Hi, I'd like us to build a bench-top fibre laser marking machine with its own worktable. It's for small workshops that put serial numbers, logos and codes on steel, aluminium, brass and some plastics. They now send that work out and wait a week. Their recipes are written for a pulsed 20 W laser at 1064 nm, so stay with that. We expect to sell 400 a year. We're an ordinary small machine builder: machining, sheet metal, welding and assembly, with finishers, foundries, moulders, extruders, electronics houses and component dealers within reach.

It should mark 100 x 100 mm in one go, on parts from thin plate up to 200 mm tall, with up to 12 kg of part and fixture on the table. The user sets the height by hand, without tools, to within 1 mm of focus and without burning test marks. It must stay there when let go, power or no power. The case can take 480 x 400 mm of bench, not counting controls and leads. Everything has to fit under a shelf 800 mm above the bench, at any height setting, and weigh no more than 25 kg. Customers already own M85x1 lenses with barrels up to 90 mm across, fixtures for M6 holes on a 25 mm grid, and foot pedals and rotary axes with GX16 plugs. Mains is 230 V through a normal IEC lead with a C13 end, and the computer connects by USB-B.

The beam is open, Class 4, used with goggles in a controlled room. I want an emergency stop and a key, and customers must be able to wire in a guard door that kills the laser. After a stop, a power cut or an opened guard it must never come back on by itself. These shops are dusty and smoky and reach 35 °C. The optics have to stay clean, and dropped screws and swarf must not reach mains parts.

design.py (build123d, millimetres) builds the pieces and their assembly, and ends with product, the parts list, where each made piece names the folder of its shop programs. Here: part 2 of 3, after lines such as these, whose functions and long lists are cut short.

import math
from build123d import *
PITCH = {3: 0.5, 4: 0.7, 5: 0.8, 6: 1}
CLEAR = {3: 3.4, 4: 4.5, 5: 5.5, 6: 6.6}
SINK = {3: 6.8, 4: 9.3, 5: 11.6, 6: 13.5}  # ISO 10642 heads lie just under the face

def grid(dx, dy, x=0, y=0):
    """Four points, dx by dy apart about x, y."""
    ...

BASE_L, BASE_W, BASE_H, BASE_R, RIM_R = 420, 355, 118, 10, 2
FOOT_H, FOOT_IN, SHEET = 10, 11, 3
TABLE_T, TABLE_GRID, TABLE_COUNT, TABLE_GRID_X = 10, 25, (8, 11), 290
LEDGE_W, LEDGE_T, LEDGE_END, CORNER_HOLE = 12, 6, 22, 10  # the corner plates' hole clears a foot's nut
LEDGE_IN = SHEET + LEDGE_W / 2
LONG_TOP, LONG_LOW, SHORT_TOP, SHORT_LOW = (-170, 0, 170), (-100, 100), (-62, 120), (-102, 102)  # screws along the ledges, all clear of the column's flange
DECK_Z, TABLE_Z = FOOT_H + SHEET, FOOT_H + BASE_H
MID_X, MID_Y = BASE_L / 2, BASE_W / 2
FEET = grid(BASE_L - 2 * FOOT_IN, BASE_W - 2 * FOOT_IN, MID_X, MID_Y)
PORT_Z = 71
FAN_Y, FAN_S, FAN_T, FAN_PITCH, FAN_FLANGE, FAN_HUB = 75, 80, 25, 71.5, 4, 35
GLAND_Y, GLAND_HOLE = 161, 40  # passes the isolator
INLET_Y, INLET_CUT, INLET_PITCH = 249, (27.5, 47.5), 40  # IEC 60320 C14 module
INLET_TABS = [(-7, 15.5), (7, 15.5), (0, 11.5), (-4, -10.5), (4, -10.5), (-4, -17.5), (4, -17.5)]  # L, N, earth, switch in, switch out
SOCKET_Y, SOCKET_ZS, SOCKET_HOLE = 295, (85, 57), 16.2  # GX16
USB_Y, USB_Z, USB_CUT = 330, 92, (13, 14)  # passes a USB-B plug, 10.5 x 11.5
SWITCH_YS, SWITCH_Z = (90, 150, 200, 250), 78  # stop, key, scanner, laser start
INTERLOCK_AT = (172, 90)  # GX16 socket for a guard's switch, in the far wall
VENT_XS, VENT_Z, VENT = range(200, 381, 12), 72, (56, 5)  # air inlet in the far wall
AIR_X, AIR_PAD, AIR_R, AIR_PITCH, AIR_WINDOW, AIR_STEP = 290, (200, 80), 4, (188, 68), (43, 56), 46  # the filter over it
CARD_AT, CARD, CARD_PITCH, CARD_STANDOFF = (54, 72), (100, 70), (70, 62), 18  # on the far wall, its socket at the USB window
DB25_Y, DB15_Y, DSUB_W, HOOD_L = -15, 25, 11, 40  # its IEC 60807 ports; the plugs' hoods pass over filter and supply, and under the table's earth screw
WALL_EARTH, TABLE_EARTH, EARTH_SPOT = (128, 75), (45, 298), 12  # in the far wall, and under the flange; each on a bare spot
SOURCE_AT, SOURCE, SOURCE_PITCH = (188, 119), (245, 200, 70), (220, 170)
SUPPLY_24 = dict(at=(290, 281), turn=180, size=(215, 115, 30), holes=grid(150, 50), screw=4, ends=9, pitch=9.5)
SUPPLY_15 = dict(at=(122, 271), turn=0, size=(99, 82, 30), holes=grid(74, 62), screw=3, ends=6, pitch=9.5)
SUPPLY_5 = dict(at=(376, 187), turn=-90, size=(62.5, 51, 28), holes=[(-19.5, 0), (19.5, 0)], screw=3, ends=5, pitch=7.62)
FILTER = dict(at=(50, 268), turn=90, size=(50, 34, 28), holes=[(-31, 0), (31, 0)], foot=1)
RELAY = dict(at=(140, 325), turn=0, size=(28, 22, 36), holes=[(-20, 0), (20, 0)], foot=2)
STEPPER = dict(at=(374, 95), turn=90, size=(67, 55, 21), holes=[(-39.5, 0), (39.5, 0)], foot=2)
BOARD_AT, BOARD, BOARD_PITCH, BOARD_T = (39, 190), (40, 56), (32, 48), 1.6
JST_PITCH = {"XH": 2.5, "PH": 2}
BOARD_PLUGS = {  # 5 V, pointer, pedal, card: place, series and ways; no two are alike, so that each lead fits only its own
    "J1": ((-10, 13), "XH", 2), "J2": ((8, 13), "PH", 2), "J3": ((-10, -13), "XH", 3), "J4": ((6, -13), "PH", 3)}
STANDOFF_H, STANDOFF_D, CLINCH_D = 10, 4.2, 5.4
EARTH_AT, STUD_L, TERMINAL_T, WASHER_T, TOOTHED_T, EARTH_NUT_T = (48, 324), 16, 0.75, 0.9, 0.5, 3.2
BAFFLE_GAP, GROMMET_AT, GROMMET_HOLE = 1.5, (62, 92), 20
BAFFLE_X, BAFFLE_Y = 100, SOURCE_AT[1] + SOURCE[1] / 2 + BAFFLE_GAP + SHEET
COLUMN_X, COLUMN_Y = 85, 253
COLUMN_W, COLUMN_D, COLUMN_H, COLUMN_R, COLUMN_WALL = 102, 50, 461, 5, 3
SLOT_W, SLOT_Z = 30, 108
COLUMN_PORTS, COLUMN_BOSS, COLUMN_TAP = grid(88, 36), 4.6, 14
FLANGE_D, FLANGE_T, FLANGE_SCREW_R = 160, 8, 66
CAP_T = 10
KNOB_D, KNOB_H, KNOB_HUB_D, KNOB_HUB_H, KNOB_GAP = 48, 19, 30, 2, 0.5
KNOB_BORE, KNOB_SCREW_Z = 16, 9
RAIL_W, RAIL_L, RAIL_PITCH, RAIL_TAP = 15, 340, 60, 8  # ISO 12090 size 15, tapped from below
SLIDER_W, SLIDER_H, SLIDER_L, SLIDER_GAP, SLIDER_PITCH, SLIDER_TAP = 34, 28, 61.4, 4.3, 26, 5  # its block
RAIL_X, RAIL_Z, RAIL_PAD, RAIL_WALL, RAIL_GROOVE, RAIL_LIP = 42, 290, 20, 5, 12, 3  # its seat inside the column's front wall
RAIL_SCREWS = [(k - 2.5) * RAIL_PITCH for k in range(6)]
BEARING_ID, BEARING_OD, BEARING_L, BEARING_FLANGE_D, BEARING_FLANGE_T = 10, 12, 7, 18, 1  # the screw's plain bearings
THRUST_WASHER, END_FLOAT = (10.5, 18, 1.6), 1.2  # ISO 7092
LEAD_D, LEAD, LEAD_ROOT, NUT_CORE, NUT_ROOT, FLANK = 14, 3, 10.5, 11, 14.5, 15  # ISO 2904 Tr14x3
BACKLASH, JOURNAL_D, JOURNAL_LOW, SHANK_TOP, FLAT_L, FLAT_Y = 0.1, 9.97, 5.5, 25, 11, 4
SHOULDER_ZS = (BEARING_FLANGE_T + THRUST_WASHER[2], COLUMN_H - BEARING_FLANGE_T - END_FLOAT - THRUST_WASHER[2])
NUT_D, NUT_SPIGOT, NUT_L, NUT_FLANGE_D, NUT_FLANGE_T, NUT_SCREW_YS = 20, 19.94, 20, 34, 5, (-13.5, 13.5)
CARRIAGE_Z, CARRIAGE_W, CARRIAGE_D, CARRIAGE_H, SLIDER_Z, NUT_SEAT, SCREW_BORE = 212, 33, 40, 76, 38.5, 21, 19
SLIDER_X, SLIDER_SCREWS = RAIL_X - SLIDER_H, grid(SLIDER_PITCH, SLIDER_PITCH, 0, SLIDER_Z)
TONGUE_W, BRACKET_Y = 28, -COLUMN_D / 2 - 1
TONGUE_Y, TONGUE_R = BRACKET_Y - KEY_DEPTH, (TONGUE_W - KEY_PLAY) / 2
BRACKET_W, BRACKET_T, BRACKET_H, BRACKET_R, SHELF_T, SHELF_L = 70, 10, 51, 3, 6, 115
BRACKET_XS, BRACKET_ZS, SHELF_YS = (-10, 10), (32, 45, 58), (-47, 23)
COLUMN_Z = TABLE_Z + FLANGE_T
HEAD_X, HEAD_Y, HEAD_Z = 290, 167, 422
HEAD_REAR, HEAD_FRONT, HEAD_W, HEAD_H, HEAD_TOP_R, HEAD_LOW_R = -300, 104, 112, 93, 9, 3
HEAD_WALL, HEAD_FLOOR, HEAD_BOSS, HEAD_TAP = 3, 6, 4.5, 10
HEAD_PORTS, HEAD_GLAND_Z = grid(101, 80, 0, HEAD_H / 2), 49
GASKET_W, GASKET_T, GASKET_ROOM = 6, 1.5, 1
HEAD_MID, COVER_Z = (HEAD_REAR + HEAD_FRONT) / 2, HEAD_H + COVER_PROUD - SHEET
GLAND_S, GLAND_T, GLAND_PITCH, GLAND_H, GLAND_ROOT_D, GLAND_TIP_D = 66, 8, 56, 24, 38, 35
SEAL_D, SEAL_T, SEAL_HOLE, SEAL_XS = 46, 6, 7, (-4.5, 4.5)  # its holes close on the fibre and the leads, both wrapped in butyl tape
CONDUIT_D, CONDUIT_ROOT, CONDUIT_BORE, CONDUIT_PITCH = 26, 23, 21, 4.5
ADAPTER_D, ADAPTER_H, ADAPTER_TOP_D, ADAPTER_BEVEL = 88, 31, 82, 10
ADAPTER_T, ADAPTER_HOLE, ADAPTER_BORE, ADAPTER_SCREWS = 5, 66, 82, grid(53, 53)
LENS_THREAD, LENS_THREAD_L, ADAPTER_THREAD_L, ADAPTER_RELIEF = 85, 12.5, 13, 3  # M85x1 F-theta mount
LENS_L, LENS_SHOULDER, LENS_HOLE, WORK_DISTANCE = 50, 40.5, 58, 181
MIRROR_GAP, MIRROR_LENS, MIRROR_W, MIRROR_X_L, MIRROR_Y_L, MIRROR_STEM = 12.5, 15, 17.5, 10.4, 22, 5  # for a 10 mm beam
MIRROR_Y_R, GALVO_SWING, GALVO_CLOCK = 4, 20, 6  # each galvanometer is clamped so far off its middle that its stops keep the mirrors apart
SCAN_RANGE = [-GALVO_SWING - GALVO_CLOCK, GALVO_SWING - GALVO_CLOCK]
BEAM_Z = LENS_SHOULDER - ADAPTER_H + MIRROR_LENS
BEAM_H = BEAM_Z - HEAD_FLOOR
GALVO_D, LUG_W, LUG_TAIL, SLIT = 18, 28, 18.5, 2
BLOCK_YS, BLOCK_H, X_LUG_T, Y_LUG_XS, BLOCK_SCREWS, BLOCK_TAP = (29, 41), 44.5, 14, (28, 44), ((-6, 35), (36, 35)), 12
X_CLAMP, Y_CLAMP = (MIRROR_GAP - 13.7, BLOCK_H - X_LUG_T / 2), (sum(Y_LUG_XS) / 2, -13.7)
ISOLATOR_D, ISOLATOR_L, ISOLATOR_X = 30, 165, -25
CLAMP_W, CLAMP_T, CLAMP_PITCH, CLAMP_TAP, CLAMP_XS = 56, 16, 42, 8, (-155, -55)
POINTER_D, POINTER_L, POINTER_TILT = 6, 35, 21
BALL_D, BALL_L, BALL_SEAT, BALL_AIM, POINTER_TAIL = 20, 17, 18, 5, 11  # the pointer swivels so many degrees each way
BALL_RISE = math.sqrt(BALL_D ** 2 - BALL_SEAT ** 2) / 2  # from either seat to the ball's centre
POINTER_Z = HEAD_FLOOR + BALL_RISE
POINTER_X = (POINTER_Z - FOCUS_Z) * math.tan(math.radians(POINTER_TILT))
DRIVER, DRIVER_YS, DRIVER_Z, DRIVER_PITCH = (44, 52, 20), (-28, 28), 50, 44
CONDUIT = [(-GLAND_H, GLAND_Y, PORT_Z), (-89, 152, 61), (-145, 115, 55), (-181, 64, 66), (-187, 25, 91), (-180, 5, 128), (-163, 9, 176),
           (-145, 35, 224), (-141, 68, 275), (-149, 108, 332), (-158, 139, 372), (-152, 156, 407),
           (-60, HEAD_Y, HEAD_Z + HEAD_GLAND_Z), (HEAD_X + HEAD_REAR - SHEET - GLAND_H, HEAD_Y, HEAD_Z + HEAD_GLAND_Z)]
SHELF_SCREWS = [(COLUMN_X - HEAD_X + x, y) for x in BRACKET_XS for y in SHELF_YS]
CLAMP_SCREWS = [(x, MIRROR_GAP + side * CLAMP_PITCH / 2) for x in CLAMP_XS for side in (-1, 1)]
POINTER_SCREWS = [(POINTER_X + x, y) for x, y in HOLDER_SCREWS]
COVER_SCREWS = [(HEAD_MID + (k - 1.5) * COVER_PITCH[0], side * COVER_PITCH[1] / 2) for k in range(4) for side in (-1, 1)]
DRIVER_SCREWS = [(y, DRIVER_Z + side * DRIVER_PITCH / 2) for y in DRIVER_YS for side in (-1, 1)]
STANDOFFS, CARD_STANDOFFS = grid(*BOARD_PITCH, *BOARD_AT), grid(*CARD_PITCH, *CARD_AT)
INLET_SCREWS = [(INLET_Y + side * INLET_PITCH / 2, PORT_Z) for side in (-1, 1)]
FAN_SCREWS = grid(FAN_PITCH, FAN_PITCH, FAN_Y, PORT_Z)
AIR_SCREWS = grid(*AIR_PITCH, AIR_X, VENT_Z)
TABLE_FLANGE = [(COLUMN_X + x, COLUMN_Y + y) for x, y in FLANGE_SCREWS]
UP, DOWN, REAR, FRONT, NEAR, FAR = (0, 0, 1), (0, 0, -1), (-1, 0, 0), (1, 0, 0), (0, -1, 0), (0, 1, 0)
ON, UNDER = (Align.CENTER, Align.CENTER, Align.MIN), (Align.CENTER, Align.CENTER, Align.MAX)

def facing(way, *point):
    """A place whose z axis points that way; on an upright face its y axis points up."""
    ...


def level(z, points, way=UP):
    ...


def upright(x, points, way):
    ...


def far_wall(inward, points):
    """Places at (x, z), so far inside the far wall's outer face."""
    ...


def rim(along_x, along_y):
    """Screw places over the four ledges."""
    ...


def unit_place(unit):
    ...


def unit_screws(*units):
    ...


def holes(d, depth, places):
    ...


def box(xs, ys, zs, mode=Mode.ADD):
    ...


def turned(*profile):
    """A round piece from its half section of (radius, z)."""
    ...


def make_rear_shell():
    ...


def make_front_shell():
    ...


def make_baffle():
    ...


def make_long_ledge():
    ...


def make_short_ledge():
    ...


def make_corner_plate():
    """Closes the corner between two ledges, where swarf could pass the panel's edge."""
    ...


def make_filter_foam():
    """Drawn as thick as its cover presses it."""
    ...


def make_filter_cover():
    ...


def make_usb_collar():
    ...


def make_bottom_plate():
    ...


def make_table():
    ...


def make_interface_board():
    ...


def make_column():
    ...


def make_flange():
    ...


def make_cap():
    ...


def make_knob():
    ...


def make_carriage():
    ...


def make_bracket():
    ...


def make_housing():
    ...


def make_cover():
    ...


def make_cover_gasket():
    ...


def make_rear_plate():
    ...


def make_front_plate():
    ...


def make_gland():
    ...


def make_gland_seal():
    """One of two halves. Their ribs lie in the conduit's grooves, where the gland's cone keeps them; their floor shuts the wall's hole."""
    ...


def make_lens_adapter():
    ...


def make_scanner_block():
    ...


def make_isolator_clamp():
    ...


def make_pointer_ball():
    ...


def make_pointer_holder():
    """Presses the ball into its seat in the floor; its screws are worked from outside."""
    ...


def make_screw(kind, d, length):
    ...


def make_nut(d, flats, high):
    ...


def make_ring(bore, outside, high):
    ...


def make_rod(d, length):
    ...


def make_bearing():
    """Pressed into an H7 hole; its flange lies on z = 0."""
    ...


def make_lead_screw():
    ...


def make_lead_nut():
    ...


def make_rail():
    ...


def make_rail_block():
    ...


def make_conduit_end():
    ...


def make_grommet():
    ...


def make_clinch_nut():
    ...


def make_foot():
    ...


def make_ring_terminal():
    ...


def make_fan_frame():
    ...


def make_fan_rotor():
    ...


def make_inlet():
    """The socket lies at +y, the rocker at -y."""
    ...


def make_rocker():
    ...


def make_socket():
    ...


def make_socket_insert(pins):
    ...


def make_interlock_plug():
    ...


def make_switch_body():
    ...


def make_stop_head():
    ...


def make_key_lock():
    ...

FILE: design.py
def make_contact_block():
    with BuildPart() as block:
        box((-15, 15), (-19, 19), (-47, -15))
        holes(22, 5, [Pos(0, 0, -15)])
    return block.part


def supply_ends(unit):
    """The terminal screws: L, N, earth, then the outputs from minus to plus."""
    (length, width, high), pitch = unit["size"], unit["pitch"]
    return [(length / 2 - 8, 3 - width / 2 + (k + 0.5) * pitch, high - 13) for k in range(unit["ends"])]


def make_supply(unit):
    (length, width, high), ends = unit["size"], supply_ends(unit)
    with BuildPart() as supply:
        Box(length, width, high, align=ON)
        box((length / 2 - 16, length / 2), (-width / 2, width / 2), (high - 15.5, high), Mode.SUBTRACT)
        with Locations(ends):
            Cylinder(2.7, 2.5, align=UNDER)
        holes(unit["screw"], 4, level(0, unit["holes"], DOWN))
    return supply.part


def make_source():
    with BuildPart() as source:
        Box(*SOURCE, align=ON)
        with Locations((-SOURCE[0] / 2, 0, 8)), GridLocations(0, 6, 1, 27):  # the heat sink's ducts
            Box(SOURCE[0] - 25, 4.5, 40, align=(Align.MIN, Align.CENTER, Align.MIN), mode=Mode.SUBTRACT)
        box((SOURCE[0] / 2 - 28, SOURCE[0] / 2 - 20), (-81, 81), (4, 52), Mode.SUBTRACT)
        with BuildSketch(Plane.YZ.offset(SOURCE[0] / 2)), Locations((-55, 28), (0, 28), (55, 28)):  # its three fans, which blow toward the rear
            Circle(23.5)
            Circle(10, mode=Mode.SUBTRACT)
            with PolarLocations(16, 7):
                Rectangle(18, 2, 20, mode=Mode.SUBTRACT)
        extrude(amount=20, dir=REAR, mode=Mode.SUBTRACT)
        holes(4, 8, level(0, grid(*SOURCE_PITCH), DOWN))
    return source.part


def make_footed(unit):
    """A small unit on two screw lugs."""
    with BuildPart() as footed:
        Box(*unit["size"], align=ON)
        Box(2 * unit["holes"][1][0] + 10, 14, unit["foot"], align=ON)
        holes(CLEAR[4], unit["foot"], level(unit["foot"], unit["holes"]))
    return footed.part


def make_card():
    with BuildPart() as card:
        Box(*CARD, BOARD_T, align=ON)
        holes(3.2, BOARD_T, level(BOARD_T, grid(*CARD_PITCH)))
        laser, scanner = ((y - DSUB_W / 2, y + DSUB_W / 2) for y in (DB25_Y, DB15_Y))
        for xs, ys in (((-27, 27), laser), ((-20, 20), scanner), ((-50, -36), (-20, 5)), ((38, 50), (-20, 20))):  # laser, scanner, rotary, terminals
            box(xs, ys, (BOARD_T, BOARD_T + 12))
        with Locations(facing(REAR, -CARD[0] / 2, USB_Z - CARD_AT[1], BOARD_T + 5.5)):  # USB-B
            Box(12, 11, 16, align=UNDER)
            Box(8.5, 7.8, 9, align=UNDER, mode=Mode.SUBTRACT)
            Box(5.6, 3.2, 10, align=UNDER)
    return card.part


def make_isolator():
    r = ISOLATOR_D / 2 - 0.02
    return turned((0, -2), (6, -2), (6, 0), (r, 0), (r, -ISOLATOR_L), (6, -ISOLATOR_L), (3.5, -ISOLATOR_L - 20), (0, -ISOLATOR_L - 20))


def make_galvo():
    r = GALVO_D / 2 - 0.01
    return turned((0, -6), (1.52, -6), (1.52, 0), (r, 0), (r, -33), (11, -33), (11, -49), (0, -49))


def make_mirror(length, corner=None):
    """Oval, or with rounded corners; the reflecting face lies on the shaft's axis and looks to +y."""
    with BuildPart() as rotor:
        add(turned((0, -6), (1.5, -6), (1.5, 1), (2.5, 1), (2.5, MIRROR_STEM), (0, MIRROR_STEM)))
        box((-2, 2), (-1.2, 0), (MIRROR_STEM, MIRROR_STEM + 1))
        with BuildSketch(Plane.XZ), Locations((0, MIRROR_STEM + length / 2)):
            if corner:
                RectangleRounded(MIRROR_W, length, corner)
            else:
                Ellipse(MIRROR_W / 2, length / 2)
        extrude(amount=1.2)
    return rotor.part


def make_driver():
    with BuildPart() as driver:
        Box(*DRIVER[:2], 3, align=ON)
        Box(DRIVER[0], DRIVER_PITCH - 9, DRIVER[2], align=ON)
        holes(CLEAR[3], 3, level(3, [(0, -DRIVER_PITCH / 2), (0, DRIVER_PITCH / 2)]))
    return driver.part


def make_lens_barrel():
    """About its shoulder."""
    r, front = LENS_THREAD / 2, LENS_SHOULDER - LENS_L
    return turned((20, LENS_SHOULDER), (23.5, LENS_SHOULDER), (23.5, LENS_SHOULDER - 4), (36, LENS_SHOULDER - 20), (36, LENS_THREAD_L),
                  (r, LENS_THREAD_L), (r, 0), (44.5, 0), (45, front / 2), (45, front), (35.5, front), (35.5, -4), (37, -4), (37, -2),
                  (33, LENS_SHOULDER - 21), (20, LENS_SHOULDER - 5))


def make_lens_glass():
    return turned((0, LENS_SHOULDER - 4), (20, LENS_SHOULDER - 1), (20, LENS_SHOULDER - 5), (33, LENS_SHOULDER - 21), (37, -2), (37, -4), (0, -4))


if __name__ == "__main__":
    column, head = Pos(COLUMN_X, COLUMN_Y, COLUMN_Z), Pos(HEAD_X, HEAD_Y, HEAD_Z)
    carriage = column * Pos(0, 0, CARRIAGE_Z)
    knob = column * Pos(0, 0, COLUMN_H + CAP_T + KNOB_GAP)
    block = head * Pos(0, 0, HEAD_FLOOR)
    ball = head * Location((POINTER_X, 0, POINTER_Z), (0, POINTER_TILT, 0))
    fan, inlet = facing(FRONT, SHEET, FAN_Y, PORT_Z), facing(REAR, 0, INLET_Y, PORT_Z)

    sockets = upright(SHEET, [(SOCKET_Y, z) for z in SOCKET_ZS], REAR) + [facing(FAR, INTERLOCK_AT[0], BASE_W - SHEET, INTERLOCK_AT[1])]
    switches = upright(BASE_L, [(y, SWITCH_Z) for y in SWITCH_YS], FRONT)
    glands = facing(REAR, 0, GLAND_Y, PORT_Z), head * facing(REAR, HEAD_REAR - SHEET, 0, HEAD_GLAND_Z)
    x_galvo = head * facing(DOWN, 0, MIRROR_GAP, BEAM_Z + MIRROR_X_L / 2 + MIRROR_STEM)
    y_galvo = head * facing(REAR, MIRROR_Y_L / 2 + MIRROR_STEM, 0, BEAM_Z)
    card, = far_wall(CARD_STANDOFF, [CARD_AT])
    earth_spots = [Pos(*EARTH_AT, DECK_Z), far_wall(SHEET, [WALL_EARTH])[0] * Rot(0, 0, -90), facing(DOWN, *TABLE_EARTH, TABLE_Z - TABLE_T)]
    lugs = [at * Pos(0, 0, TOOTHED_T) for at in earth_spots]  # the inlet's, the wall's and the table's, each under a nut of its own
    lugs += [lugs[0] * Location((0, 0, WASHER_T + EARTH_NUT_T + k * TERMINAL_T), turn) for k, turn in enumerate((30, 190, -35), 1)]  # on to wall, table and supplies
    earth_seats = [lugs[k] * Pos(0, 0, TERMINAL_T) for k in (0, 1, 2, 5)] + level(DECK_Z + FILTER["foot"], unit_screws(FILTER))
    ledge_zs, board_z = (DECK_Z, TABLE_Z - TABLE_T - LEDGE_T), FOOT_H + STANDOFF_H
    long_ledge, short_ledge, clamp = make_long_ledge(), make_short_ledge(), make_isolator_clamp()
    switch_body, contacts, galvo = make_switch_body(), make_contact_block(), make_galvo()

    SCREWS = {  # name: kind, thread, length, places
        "Table screw": ("sunk", 4, 16, level(TABLE_Z, rim(LONG_TOP, SHORT_TOP))),
        "Earth screw": ("sunk", 4, 20, level(TABLE_Z, [TABLE_EARTH])),
        "Bottom screw": ("cap", 4, 10, level(FOOT_H, rim(LONG_LOW, SHORT_LOW), DOWN)),
        "Foot screw": ("cap", 4, 10, level(FOOT_H - 2.8, FEET, DOWN)),
        "Source screw": ("button", 4, 10, level(FOOT_H, grid(*SOURCE_PITCH, *SOURCE_AT), DOWN)),
        "Large supply screw": ("button", 4, 6, level(FOOT_H, unit_screws(SUPPLY_24), DOWN)),  # 3 mm in; the supply allows 4
        "Small supply screw": ("button", 3, 5, level(FOOT_H, unit_screws(SUPPLY_15, SUPPLY_5), DOWN)),  # 2 mm in, all that these supplies allow
        "Filter screw": ("button", 4, 10, level(FOOT_H, unit_screws(FILTER), DOWN)),
        "Unit screw": ("button", 4, 12, level(FOOT_H, unit_screws(RELAY, STEPPER), DOWN)),
        "Board screw": ("button", 3, 6, level(board_z + BOARD_T, STANDOFFS) + far_wall(CARD_STANDOFF + BOARD_T, CARD_STANDOFFS)),
        "Fan screw": ("button", 4, 14, upright(0, FAN_SCREWS, REAR)),
        "Filter cover screw": ("button", 3, 8, [facing(FAR, x, BASE_W + STANDOFF_H, z) for x, z in AIR_SCREWS]),
        "Inlet screw": ("sunk", 3, 8, upright(-3, INLET_SCREWS, REAR)),
        "Gland screw": ("cap", 3, 12, [gland * at for gland in glands for at in level(GLAND_T, grid(GLAND_PITCH, GLAND_PITCH))]),
        "Flange screw": ("sunk", 6, 16, level(COLUMN_Z, TABLE_FLANGE)),
        "Column screw": ("sunk", 5, 20, [column * at for at in level(-FLANGE_T, COLUMN_PORTS, DOWN) + level(COLUMN_H + CAP_T, COLUMN_PORTS)]),
        "Knob screw": ("set", 5, 16, [knob * facing(FAR, 0, FLAT_Y + 16, KNOB_SCREW_Z)]),  # set with thread locker
        "Rail screw": ("button", 5, 12, [column * facing(FRONT, RAIL_X + RAIL_WALL, 0, RAIL_Z + z) for z in RAIL_SCREWS]),
        "Carriage screw": ("cap", 4, 35, [carriage * at for at in upright(-CARRIAGE_W / 2, SLIDER_SCREWS, REAR)]),
        "Lead nut screw": ("cap", 3, 12, [carriage * facing(DOWN, 0, y, -NUT_FLANGE_T) for y in NUT_SCREW_YS]),
        "Bracket screw": ("cap", 4, 20, [carriage * facing(NEAR, x, BRACKET_Y - BRACKET_T, z) for x in BRACKET_XS for z in BRACKET_ZS]),
        "Shelf screw": ("cap", 4, 12, [head * at for at in level(-SHELF_T, SHELF_SCREWS, DOWN)]),
        "Floor screw": ("button", 4, 12, [head * at for at in level(0, CLAMP_SCREWS, DOWN)]),
        "Isolator screw": ("cap", 4, 30, [head * at for at in level(BEAM_Z + BEAM_H, CLAMP_SCREWS[::2])]),
        "Block screw": ("sunk", 4, 16, [head * at for at in level(0, BLOCK_SCREWS, DOWN)]),
        "Clamp screw": ("cap", 3, 25, [block * facing(FRONT, LUG_W / 2, *X_CLAMP), block * Pos(*Y_CLAMP, BEAM_H + LUG_W / 2)]),
        "Adapter screw": ("cap", 3, 10, [head * at for at in level(-ADAPTER_T, ADAPTER_SCREWS, DOWN)]),
        "Holder screw": ("button", 3, 20, [head * at for at in level(0, POINTER_SCREWS, DOWN)]),
        "Cover screw": ("sunk", 3, 8, [head * at for at in level(COVER_Z + SHEET, COVER_SCREWS)]),
        "Driver screw": ("cap", 3, 10, [head * at for at in upright(HEAD_FRONT - 3, DRIVER_SCREWS, REAR)]),
        "End screw": ("button", 4, 12, [head * at for at in upright(HEAD_REAR - SHEET, HEAD_PORTS, REAR) + upright(HEAD_FRONT + SHEET, HEAD_PORTS, FRONT)]),
    }

    def screws(name):
        kind, d, length, places = SCREWS[name]
        screw = Pos(0, 0, 1.12 * d - SINK[d] / 2 if kind == "sunk" else 0) * make_screw(kind, d, length)
        return [place * screw for place in places]

    assembly = Compound(children=[
        Pos(0, 0, FOOT_H) * make_bottom_plate(),  # Bottom plate-1
        make_rear_shell(),  # Rear shell-1
        make_front_shell(),  # Front shell-1
        facing(FAR, AIR_X, BASE_W, VENT_Z) * make_filter_foam(),  # Filter foam-1
        facing(FAR, AIR_X, BASE_W + STANDOFF_H - SHEET, VENT_Z) * make_filter_cover(),  # Filter cover-1
        facing(REAR, 0, USB_Y, USB_Z) * make_usb_collar(),  # USB collar-1
        make_baffle(),  # Baffle-1
        facing(FAR, GROMMET_AT[0], BAFFLE_Y, GROMMET_AT[1]) * make_grommet(),  # Grommet-1
        *[Pos(MID_X, y, z) * long_ledge for z in ledge_zs for y in (LEDGE_IN, BASE_W - LEDGE_IN)],  # Long ledge
        *[Location((x, MID_Y, z), 90) * short_ledge for z in ledge_zs for x in (LEDGE_IN, BASE_L - LEDGE_IN)],  # Short ledge
        *[Location((x, y, z), 90 * k) * make_corner_plate() for z in ledge_zs for k, (x, y) in enumerate(grid(BASE_L - 2 * SHEET, BASE_W - 2 * SHEET, MID_X, MID_Y))],  # Corner plate
        Pos(0, 0, TABLE_Z - TABLE_T) * make_table(),  # Table-1
        *[at * make_foot() for at in level(FOOT_H, FEET)],  # Foot
        *[at * make_clinch_nut() for at in level(DECK_Z, FEET)],  # Clinch nut
        *[at * make_ring(3, STANDOFF_D, STANDOFF_H) for at in level(FOOT_H, STANDOFFS) + [facing(FAR, x, BASE_W - SHEET, z) for x, z in AIR_SCREWS]],  # Standoff
        *[at * make_ring(3, STANDOFF_D, CARD_STANDOFF) for at in far_wall(0, CARD_STANDOFFS)],  # Card standoff
        *[at * make_rod(4, STUD_L) for at in level(FOOT_H, [EARTH_AT]) + far_wall(0, [WALL_EARTH])],  # Earth stud
        *[at * make_ring(4.3, 8, TOOTHED_T) for at in earth_spots],  # Toothed washer
        *[lug * make_ring_terminal() for lug in lugs],  # Earth terminal
        *[at * make_ring(4.1, 7.6, WASHER_T) for at in earth_seats],  # Lock washer
        *[at * Pos(0, 0, WASHER_T) * make_nut(4, 7, EARTH_NUT_T) for at in earth_seats],  # Earth nut
        Pos(*SOURCE_AT, DECK_Z) * make_source(),  # Laser source-1
        unit_place(SUPPLY_24) * make_supply(SUPPLY_24),  # Laser supply-1
        unit_place(SUPPLY_15) * make_supply(SUPPLY_15),  # Scanner supply-1
        unit_place(SUPPLY_5) * make_supply(SUPPLY_5),  # Controller supply-1
        unit_place(FILTER) * make_footed(FILTER),  # Mains filter-1
        unit_place(RELAY) * make_footed(RELAY),  # Laser relay-1
        unit_place(STEPPER) * make_footed(STEPPER),  # Stepper driver-1
        *[at * make_nut(4, 7, 5) for unit in (RELAY, STEPPER) for at in level(DECK_Z + unit["foot"], unit_screws(unit))],  # Unit nut
        card * make_card(),  # Controller card-1
        Pos(*BOARD_AT, board_z) * make_interface_board(),  # Interface board-1
        fan * make_fan_frame(),  # Fan frame-1
        fan * make_fan_rotor(),  # Fan rotor-1
        *[at * make_nut(4, 7, 5) for at in upright(SHEET + FAN_FLANGE, FAN_SCREWS, FRONT)],  # Fan nut
        inlet * make_inlet(),  # Mains inlet-1
        inlet * Location((0, -14, 2), (0, -9, 0)) * make_rocker(),  # Mains rocker-1
        sockets[0] * make_socket(),  # Pedal socket-1
        sockets[0] * make_socket_insert(2),  # Pedal insert-1
        sockets[1] * make_socket(),  # Rotary socket-1
        sockets[1] * make_socket_insert(4),  # Rotary insert-1
        sockets[2] * make_socket(),  # Interlock socket-1
        sockets[2] * make_socket_insert(3),  # Interlock insert-1
        sockets[2] * make_interlock_plug(),  # Interlock plug-1
        *[at * Pos(0, 0, SHEET) * make_nut(16, 18, 2) for at in sockets],  # Socket nut
        switches[0] * switch_body,  # Stop body-1
        switches[0] * make_stop_head(),  # Stop head-1
        switches[0] * contacts,  # Stop contacts-1
        switches[1] * switch_body,  # Key switch body-1
        switches[1] * Rot(0, 0, 45) * make_key_lock(),  # Key lock-1
        switches[1] * contacts,  # Key switch contacts-1
        switches[2] * switch_body,  # Button body-1
        switches[2] * Pos(0, 0, 2) * make_rod(19, 9),  # Button-1
        switches[2] * contacts,  # Button contacts-1
        switches[3] * switch_body,  # Start body-1
        switches[3] * Pos(0, 0, 2) * make_rod(19, 9),  # Start button-1
        switches[3] * contacts,  # Start contacts-1
        *[at * Pos(0, 0, -SHEET - 6) * make_ring(22, 29, 6) for at in switches],  # Switch nut
        *[at * make_gland() for at in glands],  # Gland
        *[at * Rot(0, 0, turn) * make_gland_seal() for at in glands for turn in (0, 180)],  # Gland seal
        *[at * make_conduit_end() for at in glands],  # Conduit end
        column * make_flange(),  # Flange-1
        column * make_column(),  # Column-1
        column * Pos(0, 0, COLUMN_H) * make_cap(),  # Cap-1
        column * facing(REAR, RAIL_X, 0, RAIL_Z) * make_rail(),  # Rail-1
        carriage * facing(REAR, RAIL_X, 0, SLIDER_Z) * make_rail_block(),  # Rail block-1
        *[at * make_bearing() for at in (column, column * facing(DOWN, 0, 0, COLUMN_H))],  # Plain bearing
        *[column * Pos(0, 0, z) * make_ring(*THRUST_WASHER) for z in (BEARING_FLANGE_T, SHOULDER_ZS[1])],  # Thrust washer
        column * make_lead_screw(),  # Lead screw-1
        knob * make_knob(),  # Knob-1
        carriage * make_carriage(),  # Carriage-1
        carriage * make_lead_nut(),  # Lead nut-1
        carriage * make_bracket(),  # Bracket-1
        head * make_housing(),  # Housing-1
        head * Pos(0, 0, COVER_Z) * make_cover(),  # Cover-1
        head * Pos(0, 0, COVER_Z - GASKET_ROOM) * make_cover_gasket(),  # Cover gasket-1
        head * facing(REAR, HEAD_REAR, 0, 0) * make_rear_plate(),  # Rear plate-1
        head * facing(FRONT, HEAD_FRONT, 0, 0) * make_front_plate(),  # Front plate-1
        *[head * Pos(x, MIRROR_GAP, BEAM_Z) * clamp for x in CLAMP_XS],  # Isolator clamp
        head * facing(FRONT, ISOLATOR_X, MIRROR_GAP, BEAM_Z) * make_isolator(),  # Isolator-1
        block * make_scanner_block(),  # Scanner block-1
        x_galvo * galvo,  # X galvanometer-1
        x_galvo * Rot(0, 0, 45) * make_mirror(MIRROR_X_L),  # X mirror-1
        y_galvo * galvo,  # Y galvanometer-1
        y_galvo * Rot(0, 0, 135) * make_mirror(MIRROR_Y_L, MIRROR_Y_R),  # Y mirror-1
        *[head * facing(REAR, HEAD_FRONT, y, DRIVER_Z) * make_driver() for y in DRIVER_YS],  # Servo driver
        head * make_lens_adapter(),  # Lens adapter-1
        head * Pos(0, 0, -ADAPTER_H) * make_lens_barrel(),  # Lens barrel-1
        head * Pos(0, 0, -ADAPTER_H) * make_lens_glass(),  # Lens glass-1
        ball * make_pointer_ball(),  # Pointer ball-1
        ball * Pos(0, 0, POINTER_TAIL - POINTER_L) * make_rod(POINTER_D - 0.04, POINTER_L),  # Focus pointer-1
        head * Pos(POINTER_X, 0, POINTER_Z + BALL_RISE) * make_pointer_holder(),  # Pointer holder-1
        *screws("Table screw"),  # Table screw
        *screws("Earth screw"),  # Earth screw
        *screws("Bottom screw"),  # Bottom screw
        *screws("Foot screw"),  # Foot screw
        *screws("Source screw"),  # Source screw
        *screws("Large supply screw"),  # Large supply screw
        *screws("Small supply screw"),  # Small supply screw
        *screws("Filter screw"),  # Filter screw
        *screws("Unit screw"),  # Unit screw
        *screws("Board screw"),  # Board screw
        *screws("Fan screw"),  # Fan screw
        *screws("Filter cover screw"),  # Filter cover screw
        *screws("Inlet screw"),  # Inlet screw
        *screws("Gland screw"),  # Gland screw
        *screws("Flange screw"),  # Flange screw
        *screws("Column screw"),  # Column screw
        *screws("Knob screw"),  # Knob screw
        *screws("Rail screw"),  # Rail screw
        *screws("Carriage screw"),  # Carriage screw
        *screws("Lead nut screw"),  # Lead nut screw
        *screws("Bracket screw"),  # Bracket screw
        *screws("Shelf screw"),  # Shelf screw
        *screws("Floor screw"),  # Floor screw
        *screws("Isolator screw"),  # Isolator screw
        *screws("Block screw"),  # Block screw
        *screws("Clamp screw"),  # Clamp screw
        *screws("Adapter screw"),  # Adapter screw
        *screws("Holder screw"),  # Holder screw
        *screws("Cover screw"),  # Cover screw
        *screws("Driver screw"),  # Driver screw
        *screws("End screw"),  # End screw
    ])

    def made(name, material, finish):
        return {name: {"folder": name.lower().replace(" ", "_"), "material": material, "finish": finish}}

    def bought(what, material, finish, grams, *threads):
        return {"bought": what, "material": material, "finish": finish, "grams": grams, **({"threads": list(threads)} if threads else {})}

    def thread(male, d, pitch, z0, z1, at=(0, 0)):
        return {"male": male, "d": d, "pitch": pitch, "from": [*at, z0], "to": [*at, z1]}

    def supply(what, grams, unit):
        return bought(what, "aluminium", "aluminium", grams, *[thread(False, unit["screw"], PITCH[unit["screw"]], 0, 4, at) for at in unit["holes"]])

    def copies(name, *numbers):
        return [f"{name}-{k}" for k in numbers]

    def every(*names):
        return [f"{name}-{k + 1}" for name in names for k in range(len(SCREWS[name][3]))]

    def put(names, way=UP, travel=40):
        return {"put": [names] if isinstance(names, str) else names, "from": way, "travel": travel}

    def spot(place, *point):
        return list((place * Pos(*point)).position)

    SHEET_ALLOY, PLATE_ALLOY, PROFILE_ALLOY = "aluminium 5052-H32", "aluminium 6061-T6", "aluminium 6063-T6"
    POWDER, GREY, BLACK = "#666970 paint", "#70747d anodised aluminium", "#17181b anodised aluminium"
    STANDARD = {"cap": "ISO4762", "button": "ISO7380", "sunk": "ISO10642", "set": "ISO4026"}
    FAN_NAME, INLET_NAME = "axial fan 80 x 80 x 25, 24 V, 64 m3/h", "IEC appliance inlet with switch and fuse, C14, 10 A, screwed, fuse T4 A"
    PEDAL_NAME, ROTARY_NAME, INTERLOCK_NAME = (f"GX16 panel connector, {pins} pins, 5 A" for pins in (2, 4, 3))
    STOP_NAME = "emergency stop switch for a 22 mm hole, twist release, NC, 250 V 10 A"
    KEY_NAME = "key switch for a 22 mm hole, on-off, 250 V 10 A"
    BUTTON_NAME = "latching push button switch for a 22 mm hole, NO, 250 V 10 A"
    START_NAME = "momentary push button switch for a 22 mm hole, NO, 10 A, lit 24 V"
    SWITCH_NAMES = {"Stop": STOP_NAME, "Key switch": KEY_NAME, "Button": BUTTON_NAME, "Start": START_NAME}
    RAIL_NAME = f"profile rail and carriage 15, preloaded, rail tapped from below, {RAIL_L} long, 11.4 kN"
    X_NAME, Y_NAME = (f"galvanometer scanner with {axis} mirror, 10 mm aperture" for axis in "XY")
    LENS_NAME = "F-theta lens 160 mm, 1064 nm, M85x1, field 110 x 110"

    def end(place, point, way=UP, body="frame"):
        """A terminal, and the way its wire leaves."""
        return [body, spot(place, *point), list((place * Pos(way)).position - place.position)]

    def wire(colour, start, finish, *via, d=2):
        return {"d": d, "finish": f"{colour} plastic", "through": [start, *via, [*finish[:2], [-v for v in finish[2]]]]}

    def over(x, y, z, way, body="frame"):
        return [body, [x, y, z], list(way)]

    path = Spline(CONDUIT, tangents=(REAR, FRONT), tangent_scalars=(1, 1))
    conduit = [over(*point, path.tangent_at(point)) for point in CONDUIT[:-2]] + [over(*point, FRONT, "head") for point in CONDUIT[-2:]]
    ribs, out = [], Vector(UP)
    for k in range(int(path.param_at_point(CONDUIT[-3]) * path.length / CONDUIT_PITCH * 4)):  # four points a rib
        at = k * CONDUIT_PITCH / 4 / path.length
        out = (path % at).cross(out).normalized()
        ribs.append(over(*(path @ at + out * CONDUIT_ROOT / 2), (path % at).cross(out)))
    v24, v15, v5 = ([end(unit_place(unit), at) for at in supply_ends(unit)] for unit in (SUPPLY_24, SUPPLY_15, SUPPLY_5))
    tab = [end(inlet, (x, y, -32), DOWN) for x, y in INLET_TABS]
    line, load = ([end(unit_place(FILTER), (side * FILTER["size"][0] / 2, y, 20), (side, 0, 0)) for y in (-6, 6)] for side in (-1, 1))
    stop, key, scan = ([end(at, (0, y, -47), DOWN) for y in (-12, 12)] for at in switches[:3])
    start, lamp = ([end(switches[3], (x, y, -47), DOWN) for y in (-12, 12)] for x in (-8, 8))
    power, hold, coil = ([end(unit_place(RELAY), (x, y, RELAY["size"][2])) for y in (-6, 6)] for x in (-9, 0, 9))  # the relay's two contacts and its coil
    interlock = [end(sockets[2], (x, y, -12), DOWN) for x, y in ((3.8, 0), (-1.9, 3.3))]
    stepper = [end(unit_place(STEPPER), (x, 20, STEPPER["size"][2])) for x in (-24, 0, 16, 24)]  # signal, motor, minus, plus
    earth = [end(lug, (17, 0, 2.2), FRONT) for lug in lugs]
    source, ports = Pos(*SOURCE_AT, DECK_Z), card * Pos(0, 0, BOARD_T + 12)
    feed = [end(source, (x, SOURCE[1] / 2, 58), FAR) for x in (-40, -50)]
    plug = {name: [end(Pos(*BOARD_AT, board_z), (x + JST_PITCH[series] * k, y, BOARD_T)) for k in range(2)] for name, ((x, y), series, _) in BOARD_PLUGS.items()}
    drivers = [[end(head * facing(REAR, HEAD_FRONT, y, DRIVER_Z), (x, 10, DRIVER[2]), body="head") for x in (-19, -15, -11, -3, 6, 16)] for y in DRIVER_YS]
    pointer = [end(ball, (0, y, POINTER_TAIL), body="pointer") for y in (-1, 1)]
    fibre_way, lead_way = ([*[end(glands[0], (x, 0, z)) for z in (-8, SEAL_T + 2)], *conduit, *[end(glands[1], (x, 0, z), DOWN, "head") for z in (SEAL_T + 2, -8)]]
                           for x in SEAL_XS)
    to_head = [over(28, GLAND_Y - 4, PORT_Z + 4, REAR), *lead_way, *[over(HEAD_X + x, HEAD_Y - 25, HEAD_Z + 62, FRONT, "head") for x in (HEAD_REAR + 70, 30)]]
    baffle = [over(GROMMET_AT[0], BAFFLE_Y + y, GROMMET_AT[1], NEAR) for y in (12, -12)]

    def forward(y, z):
        """Along the far bay, over the laser's supply."""
        return [over(x, y, z, FRONT) for x in (225, 315)]

    def back(y, z):
        return [over(x, y, z, REAR) for x in (315, 225)]

    cables = [
        {"d": CONDUIT_ROOT, "finish": "#161b1e plastic", "through": conduit},
        {"d": CONDUIT_D - CONDUIT_ROOT, "finish": "#161b1e plastic", "through": ribs},
        {"d": CONDUIT_D, "finish": "#161b1e plastic", "through": conduit[-3:]},
        # Earth
        wire("green", tab[2], earth[0], over(74, 285, 62, FAR), over(80, 322, 27, DOWN)), wire("green", earth[3], earth[1], over(100, 342, 30, FRONT)),
        wire("green", earth[4], earth[2], over(23, 312, 32, UP), over(32, 312, 70, UP), over(70, 312, 100, FRONT)),
        wire("green", earth[5], v15[2], over(68, 305, 48, UP), over(120, 275, 56, FRONT)), wire("green", v15[2], v24[2]),
        wire("green", v24[2], v5[2], *forward(244, 54), over(350, 190, 54, NEAR)),
        # Mains: inlet, filter, emergency stop and key, then the controller's supply, and through the scanner's button the other two
        wire("brown", tab[0], tab[3]), wire("blue", tab[1], tab[4]),
        wire("brown", tab[5], line[0], over(54, 234, 48, (0, -1, -1))), wire("blue", tab[6], line[1], over(43, 234, 46, (0, -1, -1))),
        wire("brown", load[0], stop[0], over(60, 298, 52, (1, -1, 1)), *forward(232, 60), over(352, 130, 64, NEAR)), wire("brown", stop[1], key[0]),
        wire("brown", key[1], v5[0]), wire("brown", key[1], scan[0]), wire("brown", scan[1], v24[0], *back(236, 60)), wire("brown", v24[0], v15[0]),
        wire("blue", load[1], v15[1], over(50, 298, 54, (1, -1, 1))), wire("blue", v15[1], v24[1]), wire("blue", v24[1], v5[1], *forward(240, 54), over(346, 190, 54, NEAR)),
        # The relay feeds the source and the lamp in the start button, and holds itself through the interlock; once it has dropped, only that button pulls it in
        wire("red", v24[6], power[0], d=3), wire("red", power[1], feed[1], over(131, 300, 74, NEAR), d=3), wire("black", v24[3], feed[0], d=3),
        wire("red", v24[7], hold[0], d=1.4), wire("red", hold[0], start[0], *forward(290, 82), d=1.4), wire("orange", start[1], hold[1], *back(293, 82), d=1.4),
        wire("orange", hold[1], interlock[0], d=1.4), wire("orange", interlock[1], coil[1], d=1.4), wire("black", coil[0], v24[4], d=1.4),
        wire("red", power[1], lamp[1], *forward(296, 82), d=1.4), wire("black", lamp[0], v24[4], *back(287, 82), d=1.4),
        *[wire(colour, v24[k], end(fan, (x, FAN_S / 2 - 2, FAN_T)), over(150, 255, 88, REAR), *baffle, over(52, 130, 104, NEAR), d=1.4)
          for colour, k, x in (("black", 5, 28), ("red", 8, 26))],
        # The rotary axis: supply, step and direction, and the motor's two phases, each four cores as one
        *[wire(colour, v24[k], stepper[n], *forward(y, 76), over(338, 170, 84, NEAR), d=1.6) for colour, k, n, y in (("black", 5, 2, 262), ("red", 8, 3, 259))],
        wire("grey", end(ports, (-43, -8, 0)), stepper[0], over(50, 300, 76, FRONT), *forward(270, 96), over(332, 160, 98, NEAR), d=4),
        wire("grey", stepper[1], end(sockets[1], (0, 3.8, -12), DOWN), over(338, 160, 98, FAR), *back(276, 96), over(50, 292, 68, REAR), d=4),
        # The card and the interface board
        *[wire(colour, v5[k], end(ports, (44, y, 0)), over(356, 185, 50, FAR), *back(250 + k, 70), d=1.6) for colour, k, y in (("black", 3, -4), ("red", 4, 4))],
        *[wire(colour, end(ports, (44, y, 0)), plug["J1"][k], *baffle, d=1.4) for colour, k, y in (("red", 0, 9), ("black", 1, -9))],
        *[wire("white", end(sockets[0], (x, 0, -12), DOWN), plug["J3"][k], *baffle, d=1.4) for k, x in enumerate((-3.8, 3.8))],
        *[wire("yellow", end(ports, (44, y, 0)), plug["J4"][k], *baffle, d=1.4) for k, y in enumerate((13, 17))],
        wire("grey", end(ports, (0, DB25_Y, 0)), end(source, (0, SOURCE[1] / 2, 58), FAR), end(ports, (0, DB25_Y, HOOD_L)), over(140, 265, 68, FRONT), d=7),
        wire("yellow", end(source, (-SOURCE[0] / 2, GLAND_Y - SOURCE_AT[1], PORT_Z - DECK_Z), REAR),
             end(head, (ISOLATOR_X - ISOLATOR_L - 20, MIRROR_GAP, BEAM_Z), REAR, "head"), *fibre_way, d=6),
        wire("grey", end(ports, (0, DB15_Y, 0)), drivers[0][3], *baffle, *to_head, d=5),
        *[wire(colour, v15[3 + k], drivers[0][k], over(120, 260, 92, REAR), *baffle, *to_head, d=1.6) for k, colour in enumerate(("white", "black", "red"))],
        *[wire(colour, plug["J2"][k], pointer[k], *to_head, over(HEAD_X + 82, HEAD_Y, HEAD_Z + 55, (1, 0, -1), "head"), d=1.2) for k, colour in enumerate(("red", "black"))],
        wire("grey", drivers[0][4], drivers[1][4], d=4),  # supply and signal for the second driver
        wire("grey", drivers[1][5], end(x_galvo, (11, 0, -41), FRONT, "head"), d=4),
        wire("grey", drivers[0][5], end(y_galvo, (0, 11, -41), FAR, "head"), d=4),
    ]
    LOWEST, HIGHEST = SLOT_Z + TONGUE_R - CARRIAGE_Z, COLUMN_H - CARRIAGE_Z - CARRIAGE_H
    TURN = 360 / LEAD  # of the knob, for each mm of lift
    EARTH_STACK = ("Toothed washer", "Earth terminal", "Lock washer", "Earth nut")

    def joint(name, kind, moves, place, axis=UP, on="frame", **more):
        return {"name": name, "type": kind, "on": on, "moves": moves, "at": spot(place, 0, 0, 0), "axis": end(place, (0, 0, 0), axis)[2], **more}

    product = {
        "name": "Desktop fibre laser marker",
        "yearly": 400,
        "pieces": {
            **made("Rear shell", SHEET_ALLOY, POWDER), **made("Front shell", SHEET_ALLOY, POWDER), **made("Baffle", SHEET_ALLOY, POWDER),
            **made("Long ledge", SHEET_ALLOY, POWDER), **made("Short ledge", SHEET_ALLOY, POWDER),
            **made("Corner plate", SHEET_ALLOY, POWDER), **made("Filter cover", SHEET_ALLOY, POWDER),
            **made("Filter foam", "foam", "black rubber"), **made("USB collar", "foam", "black rubber"),
            **made("Bottom plate", SHEET_ALLOY, "aluminium"), **made("Table", PLATE_ALLOY, GREY),
            **made("Interface board", "FR4", "green plastic"), **made("Gland", "PA6", "black plastic"), **made("Gland seal", "rubber EPDM", "black rubber"),
            **made("Flange", PLATE_ALLOY, GREY), **made("Column", PROFILE_ALLOY, GREY), **made("Cap", PLATE_ALLOY, GREY),
            **made("Knob", PLATE_ALLOY, GREY), **made("Pointer ball", "brass C360", "brass"), **made("Cover gasket", "foam", "black rubber"),
            **made("Carriage", PLATE_ALLOY, GREY), **made("Bracket", PROFILE_ALLOY, GREY), **made("Housing", PROFILE_ALLOY, GREY),
            **made("Cover", SHEET_ALLOY, BLACK), **made("Rear plate", SHEET_ALLOY, BLACK), **made("Front plate", PLATE_ALLOY, BLACK),
            **made("Isolator clamp", PLATE_ALLOY, BLACK), **made("Scanner block", PLATE_ALLOY, BLACK),
            **made("Lens adapter", PLATE_ALLOY, BLACK), **made("Pointer holder", PLATE_ALLOY, BLACK),
            **{name: {"bought": f"{STANDARD[kind]} M{d}x{length}", "finish": "stainless steel"} for name, (kind, d, length, _) in SCREWS.items()},
            "Earth nut": {"bought": "ISO4032 M4"}, "Fan nut": {"bought": "ISO10511 M4"}, "Unit nut": {"bought": "ISO10511 M4"},
            "Clinch nut": {"bought": "CLINCH M4"}, "Earth stud": {"bought": f"STUD M4x{STUD_L}"},
            "Standoff": {"bought": f"STANDOFF M3x{STANDOFF_H}"}, "Card standoff": {"bought": f"STANDOFF M3x{CARD_STANDOFF}"},
            "Plain bearing": bought("flanged plain bush 10 x 12 x 7, flange 18, plastic", "filled pa6 with solid lubricant", "dark grey plastic", 0.6),
            "Thrust washer": bought("small washer ISO 7092 M10, 10.5 x 18 x 1.6, 300 HV", "steel", "zinc steel", 2.1),
            "Lead screw": bought("trapezoidal lead screw Tr14x3, rolled and blackened, sold with its ends machined to 10", "steel C45", "blackened steel", 460),
            "Lead nut": bought("flanged trapezoidal nut Tr14x3, 20 x 25", "brass", "brass", 60),
            "Rail": bought(RAIL_NAME, "bearing steel", "ground steel", 500, *[thread(False, 5, PITCH[5], 0, RAIL_TAP, (0, y)) for y in RAIL_SCREWS]),
            "Rail block": bought(RAIL_NAME, "bearing steel", "ground steel", 180,
                                 *[thread(False, 4, PITCH[4], SLIDER_H, SLIDER_H - SLIDER_TAP, at) for at in grid(SLIDER_PITCH, SLIDER_PITCH)]),
            "Conduit end": bought("slit corrugated conduit 26, pitch 4.5: the length in a gland", "pa6", "#161b1e plastic", 2),
            "Grommet": bought("push-in rubber grommet for a 20 mm hole, 20 x 15, 3 mm panel", "rubber", "black rubber", 2),
            "Toothed washer": bought("serrated contact washer M4, DIN 6798 A, 4.3 x 8 x 0.5", "spring steel", "zinc steel", 0.1),
            "Foot": bought("instrument foot 20 x 10, rubber with steel washer, for M4", "rubber", "black rubber", 3.4),
            "Lock washer": bought("spring lock washer M4, DIN 127 B, 4.1 x 7.6 x 0.9", "spring steel", "zinc steel", 0.2),
            "Earth terminal": bought("insulated ring terminal for M4, 1.5 mm2", "copper, tinned", "tin", 0.6),
            "Laser source": bought("pulsed fibre laser source 1064 nm, 20 W output, 24 V 110 W, with guide beam, cooled by its own three fans", "aluminium", "aluminium", 4200,
                                   *[thread(False, 4, 0.7, 0, 8, at) for at in grid(*SOURCE_PITCH)]),
            "Isolator": bought("output isolator and collimator of the fibre laser source", "aluminium", "black paint", 350),
            "Laser supply": supply("enclosed power supply 24 V 200 W, 8.8 A, 215 x 115 x 30", 660, SUPPLY_24),
            "Scanner supply": supply("enclosed power supply dual 15 V 50 W, 99 x 82 x 30", 230, SUPPLY_15),
            "Controller supply": supply("enclosed power supply 5 V 15 W, 3 A, 62.5 x 51 x 28", 130, SUPPLY_5),
            "Mains filter": bought("mains filter 250 V 6 A, chassis mount", "steel", "nickel", 90),
            "Laser relay": bought("power relay, flange mount, 2 NO, 15 A at 24 V DC, coil 24 V 1 W with diode", "pc", "grey plastic", 40),
            "Stepper driver": bought("stepper motor driver, step and direction, 24 V 25 W, 2.2 A a phase", "aluminium", "black paint", 110),
            "Controller card": bought("laser marking controller card, USB, XY2-100, 5 V 3 W", "FR4", "black plastic", 90),
            "Fan frame": bought(FAN_NAME, "pbt, glass-filled", "black plastic", 44), "Fan rotor": bought(FAN_NAME, "pbt, glass-filled", "black plastic", 30),
            "Mains inlet": bought(INLET_NAME, "pa6", "black plastic", 28), "Mains rocker": bought(INLET_NAME, "pc", "green plastic", 1.5),
            "Pedal socket": bought(PEDAL_NAME, "zinc alloy", "nickel", 10, thread(True, 16, 1, 0, 11.5)),
            "Rotary socket": bought(ROTARY_NAME, "zinc alloy", "nickel", 10, thread(True, 16, 1, 0, 11.5)),
            "Pedal insert": bought(PEDAL_NAME, "phenolic", "black plastic", 2), "Rotary insert": bought(ROTARY_NAME, "phenolic", "black plastic", 3),
            "Interlock socket": bought(INTERLOCK_NAME, "zinc alloy", "nickel", 10, thread(True, 16, 1, 0, 11.5)),
            "Interlock insert": bought(INTERLOCK_NAME, "phenolic", "black plastic", 2.5),
            "Interlock plug": bought("GX16 shorting plug, 3 contacts, 1 and 2 bridged", "zinc alloy", "nickel", 22, thread(False, 16, 1, 5.5, 11.5)),
            "Socket nut": bought("panel nut M16x1 of the GX16 socket", "brass", "nickel", 1.4, thread(False, 16, 1, 0, 2)),
            **{f"{name} body": bought(what, "pa6", "black plastic", 14, thread(True, 22, 1.5, -14, -2)) for name, what in SWITCH_NAMES.items()},
            **{f"{name} contacts": bought(what, "pa6", "grey plastic", 19) for name, what in SWITCH_NAMES.items()},
            "Stop head": bought(STOP_NAME, "pa6", "red plastic", 14), "Key lock": bought(KEY_NAME, "zinc alloy", "chrome", 24),
            "Button": bought(BUTTON_NAME, "pc", "green plastic", 2.5), "Start button": bought(START_NAME, "pc", "#f0a020 plastic", 2.5),
            "Switch nut": bought("fixing ring M22x1.5 of the panel switch", "pa6", "grey plastic", 4, thread(False, 22, 1.5, 0, 6)),
            "X galvanometer": bought(X_NAME, "steel", "black paint", 100), "X mirror": bought(X_NAME, "silicon", "chrome", 1.2),
            "Y galvanometer": bought(Y_NAME, "steel", "black paint", 100), "Y mirror": bought(Y_NAME, "silicon", "chrome", 1.2),
            "Servo driver": bought("galvanometer servo driver on its bracket, dual 15 V 8 W", "aluminium", "green plastic", 60),
            "Lens barrel": bought(LENS_NAME, "aluminium", BLACK, 140, thread(True, LENS_THREAD, 1, 0, LENS_THREAD_L)),
            "Lens glass": bought(LENS_NAME, "glass", "clear", 210),
            "Focus pointer": bought("red laser diode module 650 nm, 5 V 0.1 W, 6 x 35", "brass", "brass", 5),
        },
        "bodies": {
            "frame": ["Bottom plate-1"],
            "spindle": ["Lead screw-1", "Knob-1", "Knob screw-1", *copies("Thrust washer", 1, 2)],
            "head": [*[f"{name}-1" for name in ("Carriage", "Rail block", "Lead nut", "Bracket", "Housing", "Cover", "Cover gasket", "Rear plate", "Front plate",
                                                "Isolator", "Scanner block", "X galvanometer", "Y galvanometer", "Lens adapter", "Lens barrel", "Lens glass", "Pointer holder")],
                     *copies("Isolator clamp", 1, 2), *copies("Servo driver", 1, 2), "Gland-2", *copies("Gland seal", 3, 4), "Conduit end-2", *copies("Gland screw", 5, 6, 7, 8),
                     *every("Carriage screw", "Lead nut screw", "Bracket screw", "Shelf screw", "Floor screw", "Isolator screw", "Block screw", "Clamp screw",
                            "Adapter screw", "Holder screw", "Cover screw", "Driver screw", "End screw")],
            "pointer": ["Pointer ball-1", "Focus pointer-1"],
            "x rotor": ["X mirror-1"], "y rotor": ["Y mirror-1"], "fan rotor": ["Fan rotor-1"], "rocker": ["Mains rocker-1"],
            "mushroom": ["Stop head-1"], "lock": ["Key lock-1"], "scanner button": ["Button-1"], "laser button": ["Start button-1"],
        },
        "joins": [
            ["Rear shell-1", "Front shell-1", "weld"],  # TIG butt seams, ground flush; baffle and ledges are stitch welded, the ledges on the side away from the panels
            ["Baffle-1", "Rear shell-1", "weld"],
            *[[ledge, "Rear shell-1", "weld"] for ledge in copies("Long ledge", 1, 2, 3, 4) + copies("Short ledge", 1, 3)],
            *[[ledge, "Front shell-1", "weld"] for ledge in copies("Long ledge", 2, 4) + copies("Short ledge", 2, 4)],
            *[[plate, "Rear shell-1", "weld"] for plate in copies("Corner plate", 1, 2, 4, 5, 6, 8)],  # right along the walls, on the side away from the panels
            *[[plate, "Front shell-1", "weld"] for plate in copies("Corner plate", 3, 7)],
            *[[part, "Bottom plate-1", "press"] for part in copies("Clinch nut", 1, 2, 3, 4) + copies("Standoff", 1, 2, 3, 4) + ["Earth stud-1"]],
            *[[part, "Rear shell-1", "press"] for part in copies("Card standoff", 1, 2, 3, 4) + ["Earth stud-2"]],
            *[[part, "Front shell-1", "press"] for part in copies("Standoff", 5, 6, 7, 8)],
            ["Plain bearing-1", "Flange-1", "press"], ["Plain bearing-2", "Cap-1", "press"],
            ["Focus pointer-1", "Pointer ball-1", "glue"], ["Cover gasket-1", "Housing-1", "glue"], ["USB collar-1", "Rear shell-1", "glue"],  # retaining compound; gasket and collar are self-adhesive
            *[[galvo, "Scanner block-1", "clamp"] for galvo in ("X galvanometer-1", "Y galvanometer-1")],
            *[["Isolator-1", name, "clamp"] for name in copies("Isolator clamp", 1, 2)],
        ],

        "joints": [
            joint("knob", "hinge", "spindle", column, DOWN, range=[LOWEST * TURN, HIGHEST * TURN], holds_by=["Lead screw-1", "Lead nut-1"]),
            joint("lift", "slide", "head", carriage, range=[LOWEST, HIGHEST]),  # at the lower stop the knob turns on through the screw's end float
            joint("aim", "ball", "pointer", ball, on="head", range={way: [-BALL_AIM, BALL_AIM] for way in ("tilt", "lean", "turn")},
                  holds_by=["Pointer ball-1", "Pointer holder-1"]),
            joint("scan x", "hinge", "x rotor", x_galvo, on="head", range=SCAN_RANGE),
            joint("scan y", "hinge", "y rotor", y_galvo, on="head", range=SCAN_RANGE),
            joint("fan", "hinge", "fan rotor", fan),
            joint("mains", "hinge", "rocker", inlet * Pos(0, -14, 2), FAR, range=[0, 18]),
            joint("emergency stop", "slide", "mushroom", switches[0], DOWN, range=[0, 5]),
            joint("key", "hinge", "lock", switches[1], range=[-90, 0]),
            joint("scanner on", "slide", "scanner button", switches[2], DOWN, range=[0, 4]),
            joint("laser start", "slide", "laser button", switches[3], DOWN, range=[0, 4]),
        ],

        "couples": [{"follows": "lift", "drive": "knob", "ratio": 1 / TURN, "between": ["Lead nut-1", "Lead screw-1"]}],
        "stops": [{"joint": "lift", "at": LOWEST, "between": ["Carriage-1", "Column-1"]}, {"joint": "lift", "at": HIGHEST, "between": ["Carriage-1", "Cap-1"]}],
        "cables": cables,
        "order": [
            {"group": "case", "steps": [
                put("Rear shell-1"), put([*copies("Card standoff", 1, 2, 3, 4), "Earth stud-2"], FAR), put("Front shell-1", UP, 130), put(copies("Standoff", 5, 6, 7, 8), NEAR), put("Baffle-1", UP, 130),
                put(copies("Long ledge", 1, 2) + copies("Short ledge", 1, 2), DOWN), put(copies("Corner plate", 1, 2, 3, 4), DOWN),
                put(copies("Long ledge", 3, 4) + copies("Short ledge", 3, 4)), put(copies("Corner plate", 5, 6, 7, 8)),
                {"put": ["Controller card-1"], "path": [[0, -20, 0], [25, 0, 0], [0, 0, 120]]}, put(copies("Board screw", 5, 6, 7, 8), NEAR), put("Grommet-1", FAR, 20),
                *[put(f"{name}-2", NEAR) for name in EARTH_STACK],
                put(["Fan frame-1", "Fan rotor-1"], FRONT),
                {"put": copies("Fan nut", 1, 4), "path": [[0, -14, 0], [40, 0, 0]]}, {"put": copies("Fan nut", 2, 3), "path": [[0, 14, 0], [40, 0, 0]]},
                put(every("Fan screw"), REAR),
                put(["Mains inlet-1", "Mains rocker-1"], REAR), put(every("Inlet screw"), REAR),
                put(["Pedal socket-1", "Pedal insert-1"], FRONT), put(["Rotary socket-1", "Rotary insert-1"], FRONT), put(copies("Socket nut", 1, 2), REAR),
                put(["Interlock socket-1", "Interlock insert-1"], NEAR), put("Socket nut-3", FAR), put("Interlock plug-1", FAR),
                put("Filter foam-1", FAR), put("Filter cover-1", FAR), put(every("Filter cover screw"), FAR), put("USB collar-1", REAR),
                put(["Stop body-1", "Stop head-1"], FRONT), put(["Key switch body-1", "Key lock-1"], FRONT),
                put(["Button body-1", "Button-1"], FRONT), put(["Start body-1", "Start button-1"], FRONT), put(copies("Switch nut", 1, 2, 3, 4), REAR),
                put(["Stop contacts-1", "Key switch contacts-1", "Button contacts-1", "Start contacts-1"], REAR)]},
